We need a small three-jaw pneumatic gripper for the end of a robot or handling axis. Our customers pick light turned and moulded parts out of machines, gripping them on the outside with fingers they make themselves. Each finger goes on with two M4 screws 7.5 mm apart. At 6 bar it should hold a 0.5 kg part 25 mm beyond the gripper's body, with friction of 0.1 and a safety factor of 2. It has to close and open fully anywhere from 4 to 7 bar. There's one air line per gripper, and when that's vented it must open by itself. At the grip point each finger should back off at least 3.5 mm from the part, and be able to close 0.8 mm further than nominal for undersize parts. Parts should end up centred within 0.5 mm, also with the gripper lying on its side.

Without fingers and hose fitting, keep it within 65 mm across and 65 mm long in any jaw position, and under 100 g. It works indoors on clean air, at 5 to 90 °C. The customer's plate has three M4 threads on a 43 mm circle, two 3 mm dowels, 32 mm apart across the centre and each 30° from a screw, that stand out 4 mm, and sometimes an air hole in the middle. Other customers use an M5 push-in fitting, 10 mm across flats, on the side. Both must work. Please also leave seats for our optional sprung pressure piece: three legs that run in 4 mm holes, 12 mm deep, on a 30 mm circle between the jaws, each with a 1.6 mm cross pin that travels from 2.8 to 5.8 mm below the body's front face.

We expect to sell 1,500 a year. We have CNC lathes and mills, a sheet-metal corner and an assembly bench, plus regular suppliers for moulding, die casting, extrusions, springs, plating and anodising, and the usual catalogues for seals, bearings and fasteners.

## Design

## What the grip asks for

A 0.5 kg part weighs 4.9 N. With friction 0.1 and a factor of 2, the fingers must press with 4.9 × 2 / 0.1 = 98 N in all. If the jaws turn on pins 5 mm inside the body, the grip point is 30 mm from the pins, so the closing moment must be 98 × 0.030 = 2.94 N·m, summed over three jaws.

Two other cases size the pieces:

- Full grip at 7 bar.
- One finger meeting a rigid part before the others, so that it takes the force of all three.

## Swing or slide, and where the air pushes

| Option | Sized at the brief's limits | Result |
|---|---|---|
| Jaws that slide radially | A 20 mm slide has its end reactions about 13 mm apart. With the grip F 30 mm away, friction is 2 × 30/13 × 0.15 F = 0.7 F | Loses: much of the thrust goes into rubbing |
| Swinging jaws, one axial piston | With a 14 mm arm and a 45 N spring it needs 255 N, a bore of about 23 mm. It fits and needs one piston seal, but each jaw's teeth carry 70 N at every grip | Loses: wear goes straight into centring |
| Swinging jaws, a radial piston for each, and a central synchroniser | The teeth normally carry only the spring, 15 N a jaw at most | Chosen |

The price of swinging is that the finger faces are parallel at one part size only. Customers cut their own fingers, so they can allow for it.

At 30 mm from the pin, 3.5 mm of back-off needs 6.7° and 0.8 mm of overtravel needs 1.5°. I take 8° open and 2° past parallel. Pistons on their bore floors stop the opening; the jaws' inner arms on the slots' floor stop the closing.

## Thirteen-millimetre pistons on a 19.5 mm lever

The pins lie at radius 19.5 mm and the pistons 19.5 mm behind them, which gives a stroke of 19.5 × sin 10° = 3.4 mm. Fully closed, a 12 mm bore would give 3.3 N·m after the spring, and only just the required 2.94 after some 10% friction. A 13 mm bore suits a catalogue lip seal. At 6 bar each piston pushes 79.6 N, so the closed jaws have 3 × 79.6 × 19.2 mm − 0.62 N·m of spring = 3.97 N·m. I estimate 3.6 after friction.

At full stroke the seal's groove still ends 1 mm inside the parallel bore. The bore's mouth is 13.5 mm, since the free lip measures 13.3 mm, and a 15° lead-in then closes the lip.

## Keeping three jaws in step

Equal pressure gives equal forces, not equal angles. Each jaw therefore has an arm with two half-width teeth that mesh with two lugs on a central synchroniser. A jaw that leads lifts it, and it lifts the others.

The flanks lie at only 10°, so a radial shift changes the play by only about a third of itself (2 × tan 10° = 0.35). The play is 0.2 mm with the jaws open.

One spring behind the synchroniser opens all three jaws and takes up this play. It gives 31 N open and 45 N closed:

- **Return:** 31 × 14 / (3 × 19.5) = 7.4 N on each piston, against an estimated 2 N of seal drag.
- **Air needed to beat it:** 10.8 N on 133 mm² is 0.8 bar.
- **Room:** closed, it is 12.3 mm long; nine coils of 1.1 mm wire are solid at 9.9 mm.

If one jaw is blocked at 7 bar, the other two send about 216 N through its lug and tilt the synchroniser with roughly 2 N·m. A 10.95 mm plunger in an 11 mm bore leads that into the housing, with at least 10 mm engaged. Three flats on it let the spring room breathe.

## A body light enough to hold all this

The body is 50 mm across and 35 mm high, about 37 cm³ of material. In aluminium it would weigh 100 g alone, the whole allowance; in acetal it weighs about 52 g. The acetal is unfilled, so the seals run on smooth bores.

Between the guide bore and the relieved cylinder floors 1.5 mm of wall remains. Drillings lead air from the axis to each cylinder, and the relief lets it under a piston that is home.

Recesses between the jaws give access to the mounting screws, with 10.5 mm of acetal under each head. Their ribs hold the pressure piece's legs, and a 4.6 mm window in each rib gives the 1.6 mm cross pin its 3 mm of travel. One dowel gets a round hole and the other a slot, so the pitch need not be exact.

## Pieces and processes

| Piece | Material | Process | What it asks of the shape |
|---|---|---|---|
| Housing, 1 | Acetal | Turned from bar, milled, drilled and bored | Features open to a straight tool; round inside corners |
| Jaw, 3 | Aluminium 7075-T6 | Milled, bush hole reamed; teeth and pad hard anodised, tang masked and left bare | Pockets open to a straight cutter; 0.6 mm radii at the teeth's roots |
| Synchroniser, 1 | PBT-GF30 | Injection moulded, plunger turned | Slides for the rooms under the plunger; cored middle |
| Piston, 3 | Aluminium 6061-T6 | Turned, tumbled, hard anodised | Clean groove, chamfered rims |
| Pivot pin, 3 | Stainless 303 | Turned, knurled, passivated | Lead-in chamfers |
| Return spring, 1 | Stainless 304 | Coiled | Closed ends |

The housing is not moulded because its sections of 10 mm and more would sink, and its cylinders must have no draft. The jaws, at 4,500 a year and with teeth and coring, would justify a mould, but heat rules out PA6-GF30 for them, so they are milled.

**Bought:** three 13 × 8 × 2.55 lip seals, six flanged bushes, an M5 plug with its O-ring, and a 10 × 1 O-ring for the back face. Both inlets are M5, so the one plug shuts whichever is unused. In the back its head lies below the surface.

## Pistons before jaws, pins last

1. Fit the plug and the face seal.
2. Stretch the greased seals into the pistons' grooves, lips toward the head, and push the pistons in through the slots' round mouths.
3. Drop in the spring, then the synchroniser, and hold it down in a fixture.
4. Press the bushes into the jaws and slide each jaw in radially until its teeth mesh.
5. Press in the pins until their heads are flush. The jaws now trap the pistons and the synchroniser.
6. Test for leaks at 7 bar, full travel at 4 bar and full return when vented.

## Check against the brief

- **0.5 kg at 6 bar:** met; 3.97 N·m closed, about 3.6 after estimated friction, against 2.94.
- **4 to 7 bar, opens when vented:** met on force; 0.8 bar beats the spring, and it returns each piston with 7.4 N or more.
- **Finger travel:** met; 4.2 mm back and 1.0 mm past nominal.
- **Centred within 0.5 mm:** to be tested. With the jaws parallel the spring holds each jaw against 6.5 N at the grip point, and the part weighs 4.9 N. Beyond that the 0.2 mm of play shows as about 0.4 mm at the finger; the pins' and bushes' play and the tolerances must still be added to it.
- **65 × 65 mm:** met; 56 mm across the open jaws and 55.1 mm long with them closed.
- **Under 100 g:** met; rated at 98 g, with the pieces estimated at 92 g.
- **5 to 90 °C:** met on the jaws' strength in an even grip; their life is to be tested. Not shown for the plastics: the acetal's creep under mounting screws and pins, and what the synchroniser's lugs and the 1.5 mm wall by its plunger bear hot when a jaw is blocked, must be worked out before release. With long fingers at 7 bar I expect a PA6-GF30 tang's fatigue margin to be gone near the top of the range, so the jaws are 7075-T6 aluminium, for some 11 g more and the cost of milling. However long the finger, a jaw passes on at most 93 N × 19.5 mm − 0.15 N·m of spring = 1.7 N·m, and 1,700 / 23 mm³ = 74 MPa at the first screw hole. The hole's edge can double that, to ±74 MPa about a mean of 74. The bare alloy bears about ±140 there, and perhaps a sixth less when hot. Before release the jaws must pass a hot life test that also covers wear of the teeth and pads.
- **Plate, both air inlets, finger screws, pressure piece:** met on size; 4.3 mm holes on the 43 mm circle; dowel seats 5 mm deep, 32 mm apart, 30° from a screw; M5 in the back and the side, there with a 12 mm flat for the fitting; 4.2 mm finger holes 7.5 mm apart; 4 mm leg holes, 12 mm deep on a 30 mm circle, with cross pins free from 2.8 to 5.8 mm.
- **1,500 a year:** met by the processes chosen, but for the jaws: the machine time for milling 4,500 a year must still be checked. Not costed.

Weak spots that remain:

- **One finger on a rigid, off-centre part at 7 bar.** It takes 160 N, which puts 160 × 18.6 / 23 mm³ = 130 MPa into the tang at its first screw hole. It will not bear that for long. Such picks need a compliant mount or less pressure. The aluminium doesn't lift that limit: the screw hole's edge can double the stress, to ±130 MPa about a mean of 130, which leaves no margin against a fatigue strength of about 160 MPa in full reversal. The tang could still crack and drop the part; the life test must include this case. It stays open: the tang must get thicker at that hole, or the buyer must agree to a pressure limit for such picks.
- **Threads in acetal.** Plug and fitting take 0.5 N·m and no more.
- **Heavy fingers.** At about 50 g each, the air should be throttled.
- **No position signal.** The gripper does not report whether it is open or closed.

design.py (build123d, millimetres) builds the pieces and their assembly, and ends with product, the parts list, where each made piece names the folder of its shop programs. Its other words: bodies: what moves as one, the first standing still; joins: how the copies of a body hold; joints: a tree, each at 0 in the pose drawn; stops: copies that meet at the end of a range; couples: gears, screws, belts and cables; followers: pushed along until they touch; springs: their two ends; order: each copy with the way it comes from, and how far; show: about six seconds of the product at work; stands: false if it is held, hung or bolted down; mounted: what a wall, door or bench holds; part_of: the larger machine; carries: the load of its use; yearly: how many are made in a year; spec: the ratings, loads, sizes and flows of such a product; tolerances: datums, sizes and fits that matter, by piece.

FILE: design.py
"""Three-jaw pneumatic angular gripper: three radial pistons close it, one spring opens it."""
from math import cos, pi, radians, sin, sqrt, tan

from build123d import *


# Layout; heights are measured up from the housing's jaw face
JAWS = 3
JAW_ANGLES = [90 + 360 / JAWS * i for i in range(JAWS)]
BAY_ANGLES = [angle + 180 for angle in JAW_ANGLES]  # the recesses between the jaws
OPEN, OVER = 8, 2  # a jaw swings from 8 degrees open to 2 past parallel
SWING = OPEN + OVER
PIVOT_R, PIVOT_Z = 19.5, 5
DRAFT = 1  # of the moulded synchroniser; the milled jaws' ends and tooth roots lean as much

# Housing
BODY_D, BODY_H, EDGE = 50, 35, 0.3
LAND_D, LAND_FOOT_D, LAND_H = 24.5, 25.4, 0.3
SLOT_W, SLOT_EDGE, CHEEKS_W = 10.5, 0.4, 20
STOP_Z, STOP_R = 11.5, 12  # the slots' floor, on which the closed jaws land
RELIEF_Z, RELIEF_CORNER, CHANNEL_R = 13, 3.5, 17  # room for a jaw's root and tail
BAY_H, BAY_FILLET, RIB_R = 16.5, 5, 2.7
SLOPE_R = 20.2  # foot of a recess's 45 degree roof
# The ribs guide the optional sprung pressure piece: a leg and a spring in each hole, and a cross pin with 3 of travel in each window
LEG_R, LEG_D, LEG_EDGE = 15, 4, 0.2
LEG_DEPTH = 12
WINDOW_W, WINDOW_L, WINDOW_Z = 1.8, 4.6, 4.3
MOUNT_R, MOUNT_D = 21.5, 4.3  # ISO 273 fine clearance for M4, on a 43 pitch circle
POCKET_W, POCKET_Z = 7.4, 24.5  # takes an ISO 4762 M4 head
LABEL_ANGLE, LABEL_Z, LABEL_W, LABEL_L, LABEL_DEPTH = 295, 26.7, 4, 11.6, 0.4
DOWEL_R, DOWEL_D, DOWEL_DEPTH, DOWEL_SLOT_L = 16, 3, 5, 4  # an H7 hole and a slot for the host's ISO 2338 dowels
DOWEL_PILOT_D, DOWEL_PILOT_DEPTH = 2.8, 6
GUIDE_D, GUIDE_Z = 11, 24.7  # bore for the synchroniser's plunger; its floor seats the spring

# Cylinders and air passages
BORE_Z = 24.5
MOUTH_D = 13.5
BORE_D, BORE_FLOOR_R, LEAD_IN = 13, 7.5, 15
HEAD_ROOM_D, HEAD_ROOM = 9, 0.5  # lets the air under a piston that is home
AIR_D, AIR_Z = 2.2, 27.5  # the drillings from the axis to the bores
# Both inlets are tapped M5 in the housing itself, so one plug shuts whichever is not in use; plug and fitting seal on O-rings and take 0.5 Nm
PORT_D, PORT_PITCH = 5, 0.8
PORT_ANGLE = JAW_ANGLES[1]  # the side port lies parallel to this jaw's pin, and its feed meets this jaw's drilling
PORT_R, PORT_THREAD, PORT_DEPTH, FEED_R, FEED_D = 3.5, 6, 7.5, 4.5, 2
PORT_FACE_D, PORT_FACE = 12, 23.4  # seats an M5 push-in fitting of 10 across flats
DIRECT_THREAD, DIRECT_DEPTH, PLUG_SEAT_D, PLUG_SEAT_DEPTH = 7.5, 8.8, 9, 2.3  # direct connection in the back face
FACE_SEAL_D, FACE_SEAL_DEPTH = 11.9, 0.75  # grips a 10 x 1 O-ring, which the host's plate squeezes by a quarter

# Jaw; measured from its pivot
JAW_W, JAW_BACK, TANG_T, TANG_L, TAIL_L = 9.3, 4.7, 5.2, 25, 21.5
TANG_FILLET = 2.5
FINGER_D, FINGER_FIRST, FINGER_PITCH = 4.2, 11.4, 7.5  # passes M4 screws
GROOVE_W, GROOVE_RIB, GROOVE_FROM, GROOVE_TO = 2.4, 1.3, -7, 20  # two grooves with a rib between them
GROOVE_DEPTH, BOSS_R = 3, 3.3
TAIL_FRONT, TAIL_FILLET, PAD_R = 2, 2, 4  # the crowned pad bears on the piston
ARM_L = 11.6
CORING_FROM, CORING_TO, CORING_H, CORING_CORNER, WEB = 4.4, 9.6, 6, 1.5, 2.3
FLANGE_SEAT_D, FLANGE_SEAT_DEPTH = 7.8, 0.25  # for two 3 x 4.5 x 5 flanged bushes

# Teeth: a sector of two staggered teeth on each jaw, a rack of two on the synchroniser
PITCH_R, PRESSURE_ANGLE = 14, 10  # so flat that heat and damp hardly change the backlash
CROWN_R, FLANK_TIP_ANGLE, ROOT_FILLET = 3.5, 50, 0.6  # a 1 mm cutter reaches the roots
OUTER_BACK = [(16.1, 2.2), (14.8, 3.2), (12.9, 3.5), (ARM_L, 4.5)]  # idle flank: reach and drop
DEEP_BACK = [(16.1, 2.6), (ARM_L, 4.5)]
TOOTH_LAP, BACKLASH = 0.05, 0.2  # 0.17 with the jaws closed, and the spring takes it up; the synchroniser's mould slides are ground in to give it

# Synchroniser; triangles are sized from the axis to a flat
CORE_R, NOSE_R, NOSE_EDGE = 2.9, 2.2, 0.3
CORE_Z, LUG_FILLET = 1.2, 1  # give an outer lug the root to bear two pistons when its jaw is blocked
LUG_FROM, LUG_TO, LUG_NEAR, LUG_FAR = 3.6, 7, 0.5, 5.1  # the lugs run between the slots' walls, which keep it from turning
PLUNGER_D, PLUNGER_Z, PLUNGER_L, PLUNGER_EDGE = 10.95, 8.8, 13, 0.3  # leads a blocked jaw's 2.3 Nm of tilt into the housing
SEAT_D, SEAT_Z, CORE_HOLE_D, CORE_HOLE_Z = 8.2, 10, 2.6, 3.6  # spring seat in the plunger, and coring under it
VENT_R = 5.3  # three flats on the plunger vent the spring room

# Piston; the seal's lips face the short land at its head
PISTON_D, PISTON_L, PISTON_EDGE, HEAD_LAND = 12.85, 8, 0.3, 1.2
SEAL_GROOVE_D, SEAL_GROOVE_W = 8, 3  # for a 13 x 8 x 2.55 pneumatic lip seal

# Pivot pin and its holes
PIN_HEAD_D, PIN_HEAD_H, PIN_HEAD_HOLE_D = 6.2, 1.5, 6.4
PIN_D, PIN_HOLE_D, PIN_SINK_D, PIN_EDGE = 2.97, 3, 3.6, 0.2
PIN_SEAT_D, PIN_SEAT_HOLE_D, PIN_SEAT_L = 4.08, 4, 3.2  # knurled and pressed into the near cheek; a slip fit in the far one

# Return spring
SPRING_D, SPRING_WIRE, SPRING_COILS, SPRING_FREE = 7.9, 1.1, 7, 20  # 31 N open and 45 N closed: 7.4 to 10.8 N on each piston

# Bought parts
SEAL_H, SEAL_HEEL, SEAL_LIP, SEAL_FLARE = 2.55, 1, 0.5, 0.15  # only its thin, greased lips touch; vented, it drags about 2 N
BUSH_BORE, BUSH_D, BUSH_L, BUSH_FLANGE_D, BUSH_FLANGE_T, BUSH_EDGE = 3, 4.5, 5, 7.5, 0.75, 0.3
PLUG_L, PLUG_HEAD_D, PLUG_HEAD_H, PLUG_KEY, PLUG_EDGE = 4, 8.5, 2, 2.5, 0.5
PLUG_GROOVE_D, PLUG_GROOVE_DEPTH = 7.6, 0.75  # under its head
RING_CORD, FACE_SEAL_BORE = 1, 10  # O-rings of the plug and of the direct connection

# Worked out
BODY_R = BODY_D / 2
LEVER = BORE_Z - PIVOT_Z
STROKE = LEVER * sin(radians(SWING))
LIFT = PITCH_R * sin(radians(SWING))
LEAD_IN_L = (MOUTH_D - BORE_D) / 2 / tan(radians(LEAD_IN))
SPRING_FITTED = GUIDE_Z - SEAT_Z
PORT_DRILL_D = PORT_D - PORT_PITCH
BUSH_Y = JAW_W / 2 - FLANGE_SEAT_DEPTH
FACE_Z = (TANG_L - TANG_T * tan(radians(DRAFT))) * cos(radians(OPEN)) + (TANG_T - JAW_BACK) * sin(radians(OPEN)) - PIVOT_Z
DRILL_POINT = 118

UP = (Align.CENTER, Align.CENTER, Align.MIN)
DOWN = (Align.CENTER, Align.CENTER, Align.MAX)
OUTWARD = (Align.MIN, Align.CENTER)


def around(angles):
    return [Rot(0, 0, angle) for angle in angles]


def radial(angle, r, z):
    """A plane that faces outward at this angle, with its x along the main axis."""
    return Plane(Rot(0, 0, angle) * Plane((r, 0, z), x_dir=(0, 0, 1), z_dir=(1, 0, 0)).location)


def beside(angle, r, off, z):
    """A plane that faces sideways from the slot at this angle, so far off its middle."""
    return Plane(Rot(0, 0, angle) * Pos(r, -off, z) * Rot(90, 0, 0))


def pin_plane(angle):
    """The face of the cheek in which a pin's head lies."""
    return beside(angle, PIVOT_R, CHEEKS_W / 2, PIVOT_Z)


def drilled(d, depth):
    """A drilled hole with its point, going down from the origin."""
    with BuildPart() as hole:
        with BuildSketch(Plane.XZ):
            Polygon((0, 0), (0, -depth - d / 2 / tan(radians(DRILL_POINT / 2))), (d / 2, -depth), (d / 2, 0), align=None)
        revolve(axis=Axis.Z)
    return hole.part


def bay_points(offset=0):
    """Half of a recess about +x: the rib's tip, both ends of the blend, and the wall's end outside the body."""
    along_wall, off_wall = (Vector(*v).rotate(Axis.Z, 180 / JAWS) for v in ((1, 0), (0, -1)))
    rib = Vector(LEG_R, 0)
    off = CHEEKS_W / 2 + BAY_FILLET - rib.dot(off_wall)
    blend = rib + off_wall * off + along_wall * sqrt((BAY_FILLET + RIB_R) ** 2 - off**2)
    on_rib = rib + (blend - rib).normalized() * (RIB_R + offset)
    on_wall = blend - off_wall * (BAY_FILLET - offset)
    return Vector(LEG_R + RIB_R + offset, 0), on_rib, on_wall, on_wall + along_wall * BODY_R / 2


def bay_outline():
    tip, on_rib, on_wall, end = bay_points()
    with BuildSketch() as bay:
        with BuildLine():
            RadiusArc(tip, on_rib, -RIB_R)
            RadiusArc(on_rib, on_wall, BAY_FILLET)
            Polyline(on_wall, end, (BODY_D, 0))
            mirror(about=Plane.XZ)
        make_face()
    return bay.sketch


def make_housing():
    with BuildPart() as housing:
        # Body with the channels for the tails and the cylinders' mouths, chamfered round their rims
        Cylinder(BODY_R, BODY_H, align=UP)
        for angle in JAW_ANGLES:
            with BuildSketch(radial(angle, CHANNEL_R, 0)):
                Rectangle(BORE_Z, SLOT_W, align=OUTWARD)
                with Locations((BORE_Z, 0)):
                    Circle(MOUTH_D / 2)
            extrude(amount=BODY_R - CHANNEL_R, mode=Mode.SUBTRACT)
        skin = housing.faces().sort_by(SortBy.AREA)[-1]
        chamfer([edge for edge in skin.edges() if edge.geom_type != GeomType.CIRCLE and edge.bounding_box().max.Z < BODY_H - EDGE], SLOT_EDGE)
        # Three recesses, the chamfers of both ends, and the raised land
        with BuildSketch():
            with Locations(*around(BAY_ANGLES)):
                add(bay_outline())
        extrude(amount=BAY_H, mode=Mode.SUBTRACT)
        levels = housing.edges().group_by(Axis.Z)
        chamfer(levels[0] + levels[-1], EDGE)
        Cone(LAND_D / 2, LAND_FOOT_D / 2, LAND_H, align=DOWN)

        for angle in BAY_ANGLES:
            # Sloping roof, screw pocket and window
            with BuildSketch(Plane.XZ.rotated((0, 0, angle))):
                rise = BODY_R + 1 - SLOPE_R
                Polygon((SLOPE_R, BAY_H), (SLOPE_R + rise, BAY_H), (SLOPE_R + rise, BAY_H + rise), align=None)
            extrude(amount=BODY_R, both=True, mode=Mode.SUBTRACT)
            with BuildSketch(Plane.XY.offset(BAY_H).rotated((0, 0, angle))):
                SlotCenterPoint((BODY_R, 0), (MOUNT_R, 0), POCKET_W)
            extrude(amount=POCKET_Z - BAY_H, mode=Mode.SUBTRACT)
            with BuildSketch(radial(angle, LEG_R, WINDOW_Z)):
                SlotOverall(WINDOW_L, WINDOW_W)
            extrude(amount=2 * RIB_R, mode=Mode.SUBTRACT)
        with PolarLocations(LEG_R, JAWS, BAY_ANGLES[0]):
            add(drilled(LEG_D, LEG_DEPTH), rotation=(180, 0, 0), mode=Mode.SUBTRACT)
            Cone(LEG_D / 2 + LEG_EDGE, LEG_D / 2, LEG_EDGE, align=UP, mode=Mode.SUBTRACT)
        with Locations((0, 0, BODY_H)), PolarLocations(MOUNT_R, JAWS, BAY_ANGLES[0]):
            Hole(MOUNT_D / 2, BODY_H - POCKET_Z)

        for angle in JAW_ANGLES:
            # Jaw slot with chamfered lips, and the relief in its floor
            with BuildSketch(Plane.YZ.rotated((0, 0, angle))):
                side = [(SLOT_W / 2 + EDGE + LAND_H, -LAND_H), (SLOT_W / 2, EDGE), (SLOT_W / 2, STOP_Z)]
                Polygon(*side, *[(-y, z) for y, z in reversed(side)], align=None)
            extrude(amount=BODY_R, mode=Mode.SUBTRACT)
            with BuildSketch(Plane.XY.offset(STOP_Z).rotated((0, 0, angle))):
                with Locations((STOP_R, 0)):
                    RectangleRounded(BODY_R, SLOT_W, RELIEF_CORNER, align=OUTWARD)
            extrude(amount=RELIEF_Z - STOP_Z, mode=Mode.SUBTRACT)
            # Cylinder: lead-in for the seal, bore, head room and the drilling to the axis
            with Locations(radial(angle, CHANNEL_R, BORE_Z)):
                Cone(BORE_D / 2, MOUTH_D / 2, LEAD_IN_L, align=DOWN, mode=Mode.SUBTRACT)
                Cylinder(BORE_D / 2, CHANNEL_R - BORE_FLOOR_R, align=DOWN, mode=Mode.SUBTRACT)
            with Locations(radial(angle, BORE_FLOOR_R, BORE_Z)):
                Cylinder(HEAD_ROOM_D / 2, HEAD_ROOM, align=DOWN, mode=Mode.SUBTRACT)
            with Locations(radial(angle, BORE_FLOOR_R, AIR_Z)):
                Hole(AIR_D / 2, BORE_FLOOR_R)
            # Pin hole, in line through both cheeks
            with Locations(pin_plane(angle)):
                Cylinder(PIN_HEAD_HOLE_D / 2, PIN_HEAD_H, align=DOWN, mode=Mode.SUBTRACT)
                Cylinder(PIN_SEAT_HOLE_D / 2, CHEEKS_W / 2, align=DOWN, mode=Mode.SUBTRACT)
                Cylinder(PIN_HOLE_D / 2, CHEEKS_W, align=DOWN, mode=Mode.SUBTRACT)
                with Locations((0, 0, -CHEEKS_W)):
                    Cone(PIN_SINK_D / 2, 0, PIN_SINK_D / 2, align=UP, mode=Mode.SUBTRACT)
        # Guide bore
        Cylinder(GUIDE_D / 2, GUIDE_Z, align=UP, mode=Mode.SUBTRACT)

        # Back face: direct connection with seats for its O-ring and the plug, dowel hole and slot
        with Locations((0, 0, BODY_H)):
            for d, depth in ((FACE_SEAL_D, FACE_SEAL_DEPTH), (PLUG_SEAT_D, PLUG_SEAT_DEPTH), (PORT_D, DIRECT_THREAD), (PORT_DRILL_D, DIRECT_DEPTH)):
                Cylinder(d / 2, depth, align=DOWN, mode=Mode.SUBTRACT)
        with Locations((DOWEL_R, 0, BODY_H)):
            Cylinder(DOWEL_D / 2, DOWEL_DEPTH, align=DOWN, mode=Mode.SUBTRACT)
            add(drilled(DOWEL_PILOT_D, DOWEL_PILOT_DEPTH), mode=Mode.SUBTRACT)
        with BuildSketch(Plane.XY.offset(BODY_H)):
            with Locations((-DOWEL_R, 0)):
                SlotOverall(DOWEL_SLOT_L, DOWEL_D)
        extrude(amount=-DOWEL_DEPTH, mode=Mode.SUBTRACT)

        # Side port with its feed, and the label recess
        with Locations(beside(PORT_ANGLE, PORT_R, PORT_FACE, AIR_Z)):
            Cylinder(PORT_FACE_D / 2, BODY_R - PORT_FACE, align=UP, mode=Mode.SUBTRACT)
            Cylinder(PORT_D / 2, PORT_THREAD, align=DOWN, mode=Mode.SUBTRACT)
            Cylinder(PORT_DRILL_D / 2, PORT_DEPTH, align=DOWN, mode=Mode.SUBTRACT)
        with Locations(beside(PORT_ANGLE, FEED_R, PORT_FACE, AIR_Z)):
            add(drilled(FEED_D, PORT_FACE), mode=Mode.SUBTRACT)
        with BuildSketch(radial(LABEL_ANGLE, BODY_R, LABEL_Z)):
            SlotOverall(LABEL_L, LABEL_W)
        extrude(amount=-LABEL_DEPTH, mode=Mode.SUBTRACT)
    return housing.part


def make_tooth(back, root_angle):
    """A tooth with its crowned flank uppermost, about the pivot as the open jaw stands."""
    centre = Vector(-PITCH_R, 0) - Vector(0, CROWN_R).rotate(Axis.Z, PRESSURE_ANGLE)
    start, tip = (centre + Vector(0, CROWN_R).rotate(Axis.Z, a) for a in (root_angle, FLANK_TIP_ANGLE))
    root = (-ARM_L, start.Y - (start.X + ARM_L) * tan(radians(root_angle)))
    nose, *back = [(-reach, -drop) for reach, drop in back]
    heel = 1 - ARM_L  # laps into the arm, so that the root's corner can be rounded
    with BuildPart() as tooth:
        with BuildSketch(Plane.XZ.offset(JAW_W / 2)) as side:
            with BuildLine():
                RadiusArc(start, tip, -CROWN_R)
                Line(tip, nose)
                if len(back) > 1:
                    nose = ThreePointArc(nose, *back[:2]) @ 1
                Polyline(nose, back[-1], (heel, back[-1][1]), (heel, root[1] + 1), (-ARM_L, root[1] + 1), root, start)
            make_face()
            fillet(side.vertices().sort_by_distance(root)[0], ROOT_FILLET)
        extrude(amount=-JAW_W)
        split(bisect_by=Plane.XZ.offset(-TOOTH_LAP))
    return tooth.part


def make_jaw(bush_hole_d=BUSH_D):
    """About its pivot, with the tang parallel to the main axis; x points outward."""
    slope, front = tan(radians(DRAFT)), JAW_BACK - TANG_T
    open_frame = Rot(0, OPEN, 0)

    def arm_top(x):  # lies flat on the slot's floor when the jaw is closed
        return x, (STOP_Z - PIVOT_Z + x * sin(radians(SWING))) / cos(radians(SWING))

    with BuildPart() as jaw:
        # Tang, tail with its pad, and arm
        with BuildSketch(Plane.XZ) as side:
            Polygon((JAW_BACK, -TANG_L), (JAW_BACK, TAIL_L), (JAW_BACK - TAIL_FRONT, TAIL_L), (front, 0), (front, TANG_T * slope - TANG_L), align=None)
            with Locations(Rot(0, 0, -OPEN)):
                Polygon((-ARM_L, -PIVOT_Z), (TAIL_FRONT, -PIVOT_Z), (0, LEVER), (-TAIL_FRONT, LEVER), arm_top(-TAIL_FRONT), arm_top(-ARM_L), align=None)
                with Locations((0, LEVER)):
                    Circle(PAD_R)
            with Locations(Pos(JAW_BACK, TAIL_L) * Rot(0, 0, DRAFT)):
                Rectangle(TANG_L, TANG_L, align=(Align.CENTER, Align.MIN), mode=Mode.SUBTRACT)
            with Locations((JAW_BACK, 0)):
                Rectangle(TANG_L, 2 * TANG_L, align=OUTWARD, mode=Mode.SUBTRACT)
            fillet(side.vertices().sort_by_distance((front, -PIVOT_Z))[0], TANG_FILLET)
            for corner in (arm_top(-TAIL_FRONT), (0, LEVER - PAD_R)):
                fillet(side.vertices().sort_by_distance(corner)[0], TAIL_FILLET)
        extrude(amount=JAW_W / 2, both=True)
        with Locations(open_frame):
            add(make_tooth(OUTER_BACK, PRESSURE_ANGLE - DRAFT))
            add(make_tooth(DEEP_BACK, PRESSURE_ANGLE - DRAFT - SWING), rotation=(180, 0, 0))

        # Two grooves down the back, which pass over the pivot's boss
        with BuildPart(mode=Mode.SUBTRACT):
            with BuildSketch(Plane.YZ.offset(JAW_BACK)):
                off, middle = (GROOVE_W + GROOVE_RIB) / 2, (GROOVE_FROM + GROOVE_TO) / 2
                with Locations((-off, middle), (off, middle)):
                    SlotOverall(GROOVE_TO - GROOVE_FROM, GROOVE_W, rotation=90)
            extrude(amount=-GROOVE_DEPTH)
            Cylinder(BOSS_R, JAW_W, rotation=(90, 0, 0), mode=Mode.SUBTRACT)

        # Coring of the arm and a seat for the bush's flange, on each side
        for turn in (0, 180):
            face = Plane(open_frame * Rot(turn, 0, 0) * Plane.XZ.offset(JAW_W / 2).location)
            with BuildSketch(face):
                with Locations((-CORING_TO, 0)):
                    RectangleRounded(CORING_TO - CORING_FROM, CORING_H, CORING_CORNER, align=OUTWARD)
            extrude(amount=(WEB - JAW_W) / 2, mode=Mode.SUBTRACT)
            with Locations(face):
                Cylinder(FLANGE_SEAT_D / 2, FLANGE_SEAT_DEPTH, align=DOWN, mode=Mode.SUBTRACT)
        Cylinder(bush_hole_d / 2, JAW_W, rotation=(90, 0, 0), mode=Mode.SUBTRACT)
        with Locations(Plane.YZ.offset(JAW_BACK)), Locations((0, -FINGER_FIRST), (0, -FINGER_FIRST - FINGER_PITCH)):
            Hole(FINGER_D / 2, TANG_T)
    return jaw.part


def flank(x, side):
    """A point of the rack's flank: an outer lug's (side 1), which faces up, or a deep lug's (-1)."""
    return x, PIVOT_Z + side * (PIVOT_R - PITCH_R - x) * tan(radians(PRESSURE_ANGLE)) - BACKLASH * (side > 0)


def deep_side():
    """The plane of a deep lug's inner side."""
    return Plane(Pos(LUG_TO, -LUG_NEAR) * Rot(0, 0, -DRAFT) * Plane.XZ.location)


def deep_room(reach=BODY_R):
    """The room for a jaw's deep tooth, between an outer lug and the plunger, on the flat that faces +x."""
    with BuildPart() as room:
        with BuildSketch(Plane.XZ) as side:
            Polygon(flank(CORE_R, 1), flank(reach, 1), (reach, PLUNGER_Z), (CORE_R, PLUNGER_Z), align=None)
            fillet(side.vertices().sort_by_distance(flank(CORE_R, 1))[0], LUG_FILLET)
        extrude(amount=reach, both=True)
        split(bisect_by=deep_side(), keep=Keep.BOTTOM)
    return room.part


def outer_room():
    """The room for a jaw's outer tooth, under a deep lug, and the gap between the two lugs."""
    with BuildPart() as room:
        with BuildSketch():
            with Locations((CORE_R, LUG_NEAR)):
                Rectangle(LUG_TO, LUG_TO, align=(Align.MIN, Align.MAX))
        shaft = extrude(amount=PLUNGER_Z, taper=DRAFT)
        x, z = flank(CORE_R, -1)
        split(bisect_by=Plane(Pos(x, 0, z) * Rot(0, -PRESSURE_ANGLE, 0)), keep=Keep.BOTTOM)
        split(shaft, deep_side(), Keep.BOTTOM, mode=Mode.ADD)
    return room.part

def make_synchroniser(stock=0):
    """Its heights are the housing's, with the jaws open; one flat faces +x. The plunger is moulded with stock for turning."""
    with BuildPart() as synchroniser:
        # Plunger with its vent flats
        with BuildSketch(Plane.XY.offset(PLUNGER_Z)):
            Circle(PLUNGER_D / 2 + stock)
        extrude(amount=PLUNGER_L, taper=DRAFT / 2 if stock else 0)
        if not stock:
            chamfer(synchroniser.edges().sort_by(Axis.Z)[-1], PLUNGER_EDGE)
        with BuildSketch(Plane.XY.offset(PLUNGER_Z)):
            RegularPolygon(VENT_R, JAWS, major_radius=False)
        extrude(amount=PLUNGER_L, taper=DRAFT / 2, mode=Mode.INTERSECT)
        # Three arms, each cut away to an outer lug and a deep lug beside it
        with BuildSketch(Plane.XY.offset(PLUNGER_Z)):
            with PolarLocations(0, JAWS):
                Rectangle(LUG_TO, 2 * LUG_FAR, align=OUTWARD)
        extrude(amount=-PLUNGER_Z, taper=DRAFT)
        with PolarLocations(0, JAWS):
            add([deep_room(), outer_room()], mode=Mode.SUBTRACT)
        # Nose, standing clear of the outer lugs
        with BuildSketch():
            RegularPolygon(LUG_FROM, JAWS, major_radius=False, rotation=180)
        extrude(amount=CORE_Z, taper=DRAFT, mode=Mode.SUBTRACT)
        with BuildSketch(Plane.XY.offset(CORE_Z)):
            RegularPolygon(NOSE_R, JAWS, major_radius=False, rotation=180)
        extrude(amount=-CORE_Z, taper=DRAFT)
        chamfer(synchroniser.faces().sort_by_distance((0, 0, 0))[0].edges(), NOSE_EDGE)
        # Spring seat and coring
        for d, floor, top in ((SEAT_D, SEAT_Z, PLUNGER_Z + PLUNGER_L), (CORE_HOLE_D, CORE_HOLE_Z, SEAT_Z)):
            with Locations((0, 0, floor)):
                Cone(d / 2, d / 2 + (top - floor) * tan(radians(DRAFT / 2)), top - floor, align=UP, mode=Mode.SUBTRACT)
    return synchroniser.part


def make_piston():
    """Its head is at z = 0."""
    with BuildPart() as piston:
        Cylinder(PISTON_D / 2, PISTON_L, align=UP)
        chamfer(piston.edges().filter_by(GeomType.CIRCLE), PISTON_EDGE)
        with BuildSketch(Plane.XZ):
            with Locations((SEAL_GROOVE_D / 2, HEAD_LAND + SEAL_GROOVE_W / 2)):
                Rectangle(PISTON_D, SEAL_GROOVE_W, align=OUTWARD)
        revolve(axis=Axis.Z, mode=Mode.SUBTRACT)
    return piston.part


def make_pin():
    """The head's face is at z = 0 and the shank points down."""
    with BuildPart() as pin:
        Cylinder(PIN_HEAD_D / 2, PIN_HEAD_H, align=DOWN)
        Cylinder(PIN_SEAT_D / 2, PIN_HEAD_H + PIN_SEAT_L, align=DOWN)
        Cylinder(PIN_D / 2, CHEEKS_W, align=DOWN)
        rims = pin.edges().filter_by(GeomType.CIRCLE).group_by(Axis.Z)
        chamfer(rims[0] + rims[-1] + rims[1].sort_by(SortBy.RADIUS)[-1:], PIN_EDGE)
    return pin.part


def make_spring():
    with BuildPart() as spring:
        with BuildSketch():
            Circle(SPRING_D / 2)
            Circle(SPRING_D / 2 - SPRING_WIRE, mode=Mode.SUBTRACT)
        extrude(amount=SPRING_FITTED)
    return spring.part


def make_seal():
    """A U-cup with its heel at z = 0 and its lips toward -z, as they stand before bore and groove bend them in."""
    middle, half = (BORE_D + SEAL_GROOVE_D) / 4, (BORE_D - SEAL_GROOVE_D) / 4
    lip = [(half - SEAL_FLARE, 0), (half - SEAL_FLARE, -SEAL_HEEL), (half + SEAL_FLARE, SEAL_FLARE - SEAL_H), (half + SEAL_FLARE - SEAL_LIP, -SEAL_H), (SEAL_LIP / 2, -SEAL_HEEL)]
    with BuildPart() as seal:
        with BuildSketch(Plane.XZ):
            Polygon(*[(middle - x, z) for x, z in lip], *[(middle + x, z) for x, z in reversed(lip)], align=None)
        revolve(axis=Axis.Z)
    return seal.part


def make_ring(bore):
    with BuildPart() as ring:
        Torus((bore + RING_CORD) / 2, RING_CORD / 2)
    return ring.part


def make_bush():
    with BuildPart() as bush:
        Cylinder(BUSH_D / 2, BUSH_L - BUSH_FLANGE_T, align=DOWN)
        chamfer(bush.edges().sort_by(Axis.Z)[0], BUSH_EDGE)
        Cylinder(BUSH_FLANGE_D / 2, BUSH_FLANGE_T, align=UP)
        Hole(BUSH_BORE / 2)
    return bush.part


def make_plug():
    """The head bears at z = 0 and the thread points down."""
    with BuildPart() as plug:
        Cylinder(PLUG_HEAD_D / 2, PLUG_HEAD_H, align=UP)
        Cylinder(PLUG_GROOVE_D / 2, PLUG_GROOVE_DEPTH, align=UP, mode=Mode.SUBTRACT)
        with Locations((0, 0, -PLUG_L)):
            Cylinder(PORT_D / 2, PLUG_L + PLUG_GROOVE_DEPTH, align=UP)
        rims = plug.edges().filter_by(GeomType.CIRCLE).group_by(Axis.Z)
        chamfer(rims[0] + rims[-1], PLUG_EDGE)
        with BuildSketch(Plane.XY.offset(PLUG_HEAD_H)):
            RegularPolygon(PLUG_KEY / 2, 6, major_radius=False)
        extrude(amount=-PLUG_KEY, mode=Mode.SUBTRACT)
    return plug.part


if __name__ == "__main__":
    base = Pos(0, 0, FACE_Z)
    pivots = [base * turn * Pos(PIVOT_R, 0, PIVOT_Z) for turn in around(JAW_ANGLES)]
    bores = [base * radial(angle, BORE_FLOOR_R, BORE_Z).location for angle in JAW_ANGLES]
    plug_seat = base * Pos(0, 0, BODY_H - PLUG_SEAT_DEPTH)
    jaw, pin, bush, piston, seal = make_jaw(), make_pin(), make_bush(), make_piston(), make_seal()
    assembly = Compound(children=[
        base * make_housing(),  # Housing-1
        *[pivot * Rot(0, -OPEN, 0) * jaw for pivot in pivots],  # Jaw
        *[pivot * Rot(turn, 0, 0) * Pos(0, 0, BUSH_Y) * bush for pivot in pivots for turn in (90, -90)],  # Bush
        *[base * pin_plane(angle).location * pin for angle in JAW_ANGLES],  # Pivot pin
        *[bore * piston for bore in bores],  # Piston
        *[bore * Pos(0, 0, HEAD_LAND + SEAL_GROOVE_W) * seal for bore in bores],  # Piston seal
        base * Rot(0, 0, JAW_ANGLES[0]) * make_synchroniser(),  # Synchroniser-1
        base * Pos(0, 0, SEAT_Z) * make_spring(),  # Return spring-1
        plug_seat * make_plug(),  # Port plug-1
        plug_seat * Pos(0, 0, PLUG_GROOVE_DEPTH / 2) * make_ring(PORT_D),  # Plug seal-1
        base * Pos(0, 0, BODY_H - FACE_SEAL_DEPTH + RING_CORD / 2) * make_ring(FACE_SEAL_BORE),  # Face seal-1
    ])


def way(angle):
    return [cos(radians(angle)), sin(radians(angle)), 0]


def point(angle, r, z):
    return [r * cos(radians(angle)), r * sin(radians(angle)), FACE_Z + z]


def in_port(depth):
    return list(beside(PORT_ANGLE, PORT_R, PORT_FACE - depth, FACE_Z + AIR_Z).origin)


STATIONS = list(enumerate(JAW_ANGLES, 1))
product = {
    "name": "Three-jaw pneumatic angular gripper",
    "yearly": 1500,
    "pieces": {
        "Housing": {"folder": "housing", "material": "acetal (POM)", "finish": "#3c484c plastic"},
        "Jaw": {"folder": "jaw", "material": "aluminium 7075-T6", "finish": "bare aluminium"},  # teeth and pad hard anodised
        "Synchroniser": {"folder": "synchroniser", "material": "PBT-GF30", "finish": "#3c484c plastic"},
        "Piston": {"folder": "piston", "material": "aluminium 6061-T6", "finish": "black anodised aluminium"},
        "Pivot pin": {"folder": "pivot_pin", "material": "stainless steel 303", "finish": "stainless steel"},
        "Return spring": {"folder": "return_spring", "material": "stainless steel 304", "finish": "stainless steel"},
        "Piston seal": {"bought": "pneumatic piston lip seal 13 x 8 x 2.55, NBR u-cup, 16 bar", "material": "rubber NBR", "finish": "black rubber", "grams": 0.15},
        "Bush": {"bought": "flanged plain bush 3 x 4.5 x 5, flange 7.5, plastic", "material": "filled pa6 with solid lubricant", "finish": "dark grey plastic", "grams": 0.09},
        "Port plug": {"bought": "blanking plug M5 for an O-ring, low head, hexagon socket 2.5", "material": "stainless steel 303", "finish": "stainless steel", "grams": 1.2,
                      "threads": [{"male": True, "d": PORT_D, "pitch": PORT_PITCH, "from": [0, 0, 0], "to": [0, 0, -PLUG_L]}]},
        "Plug seal": {"bought": f"ORING {PORT_D}x{RING_CORD}", "material": "rubber NBR", "finish": "black rubber"},
        "Face seal": {"bought": f"ORING {FACE_SEAL_BORE}x{RING_CORD}", "material": "rubber NBR", "finish": "black rubber"},
    },
    "bodies": {
        "frame": ["Housing-1"],
        "synchroniser": ["Synchroniser-1"],
        **{f"jaw {n}": [f"Jaw-{n}", f"Bush-{2 * n - 1}", f"Bush-{2 * n}"] for n, _ in STATIONS},
        **{f"piston {n}": [f"Piston-{n}", f"Piston seal-{n}"] for n, _ in STATIONS},
    },
    "joins": [
        ["Face seal-1", "Housing-1", "press"],
        *[[f"Pivot pin-{n}", "Housing-1", "press"] for n, _ in STATIONS],
        # The bushes are sold oversize for an H7 hole, and drawn at their nominal size
        *[[f"Bush-{2 * n - k}", f"Jaw-{n}", "press"] for n, _ in STATIONS for k in (1, 0)],
    ],
    "joints": [
        # A piston is also free to turn in its bore
        *[{"name": f"piston {n}", "type": "slide", "on": "frame", "moves": f"piston {n}", "at": point(a, BORE_FLOOR_R, BORE_Z), "axis": way(a), "range": [0, STROKE]} for n, a in STATIONS],
        *[{"name": f"jaw {n}", "type": "hinge", "on": "frame", "moves": f"jaw {n}", "at": point(a, PIVOT_R, PIVOT_Z), "axis": way(a + 90), "range": [0, SWING]} for n, a in STATIONS],
        {"name": "synchroniser", "type": "slide", "on": "frame", "moves": "synchroniser", "at": point(0, 0, PIVOT_Z), "axis": [0, 0, 1], "range": [0, LIFT]},
    ],
    "stops": [
        *[{"joint": f"piston {n}", "at": 0, "between": [f"Piston-{n}", "Housing-1"]} for n, _ in STATIONS],
        *[{"joint": f"jaw {n}", "at": SWING, "between": [f"Jaw-{n}", "Housing-1"]} for n, _ in STATIONS],
    ],
    "followers": [
        {"joint": "jaw 1", "between": ["Jaw-1", "Piston-1"], "toward": -1},
        *[{"joint": f"piston {n}", "between": [f"Piston-{n}", f"Jaw-{n}"], "toward": 1} for n, _ in STATIONS[1:]],
    ],
    "couples": [
        {"follows": "synchroniser", "drive": "jaw 1", "ratio": LIFT / SWING, "between": ["Synchroniser-1", "Jaw-1"]},
        *[{"follows": f"jaw {n}", "drive": "synchroniser", "ratio": SWING / LIFT, "between": [f"Jaw-{n}", "Synchroniser-1"]} for n, _ in STATIONS[1:]],
    ],
    "springs": [{"copy": "Return spring-1", "from": ["synchroniser", point(0, 0, SEAT_Z)], "to": ["frame", point(0, 0, GUIDE_Z)]}],
    "order": [
        {"put": ["Housing-1"]},
        {"group": "plug", "steps": [{"put": ["Port plug-1"]}, {"put": ["Plug seal-1"], "from": [0, 0, -1], "travel": 10}]},
        {"put": ["@plug"], "from": [0, 0, 1], "travel": 10},
        {"put": ["Face seal-1"], "from": [0, 0, 1], "travel": 10},
        # Each greased U-cup is stretched over the piston's head into its groove
        *[step for n, a in STATIONS for step in (
            {"group": f"piston {n}", "steps": [{"put": [f"Piston-{n}"]}, {"put": [f"Piston seal-{n}"], "from": way(a + 180), "travel": 10}]},
            {"put": [f"@piston {n}"], "from": way(a), "travel": 25})],
        {"put": ["Return spring-1"], "from": [0, 0, -1], "travel": 30},
        {"put": ["Synchroniser-1"], "from": [0, 0, -1], "travel": 30},  # a fixture holds it against the spring until the pins are in
        *[step for n, a in STATIONS for step in (
            {"group": f"jaw {n}", "steps": [
                {"put": [f"Jaw-{n}"]},
                {"put": [f"Bush-{2 * n - 1}"], "from": way(a - 90), "travel": 10},
                {"put": [f"Bush-{2 * n}"], "from": way(a + 90), "travel": 10}]},
            {"put": [f"@jaw {n}"], "from": way(a), "travel": 30},
            {"put": [f"Pivot pin-{n}"], "from": way(a - 90), "travel": 40})],
    ],
    "show": [{"move": {f"piston {n}": travel for n, _ in STATIONS}, "seconds": 1.5} for travel in (STROKE, 0, STROKE, 0)],
    "stands": False,
    "mounted": ["Housing-1"],
    "part_of": "handling robot",
    "carries": [{"on": [f"Jaw-{n}" for n, _ in STATIONS], "newtons": 6}],
    "tolerances": {"Housing": {"features": [{"at": list(radial(a, BORE_FLOOR_R + STROKE, BORE_Z).origin), "d": BORE_D, "size": "H9", "ra": 0.8} for a in JAW_ANGLES]}},
    "spec": {
        "grams": 98,
        "celsius": [5, 90],
        "mates": [["Housing-1", f"M{PORT_D}"], ["Housing-1", f"PCD {2 * MOUNT_R:g}"]],
        "work": [{"drive": "piston 1", "by": "fluid", "out": "jaw 1", "travel": SWING, "newtons": 3550, "rated": JAWS * 0.6 * pi * BORE_D**2 / 4}],
        "loads": [
            {"in": "Housing-1", "bar": 7},
            # The grip of 7 bar, taken at the tang's tip
            *[{"on": f"Jaw-{n}", "newtons": 68, "way": way(a), "at": point(a, PIVOT_R + TANG_L * sin(radians(OPEN)), 1 - FACE_Z)} for n, a in STATIONS],
        ],
        "flows": [{"of": "air", "bar": 7, "in": in_port(3.5), "out": point(a, BORE_FLOOR_R - 1.5, AIR_Z), "bore": 1.5}
                  for a in JAW_ANGLES],
    },
}
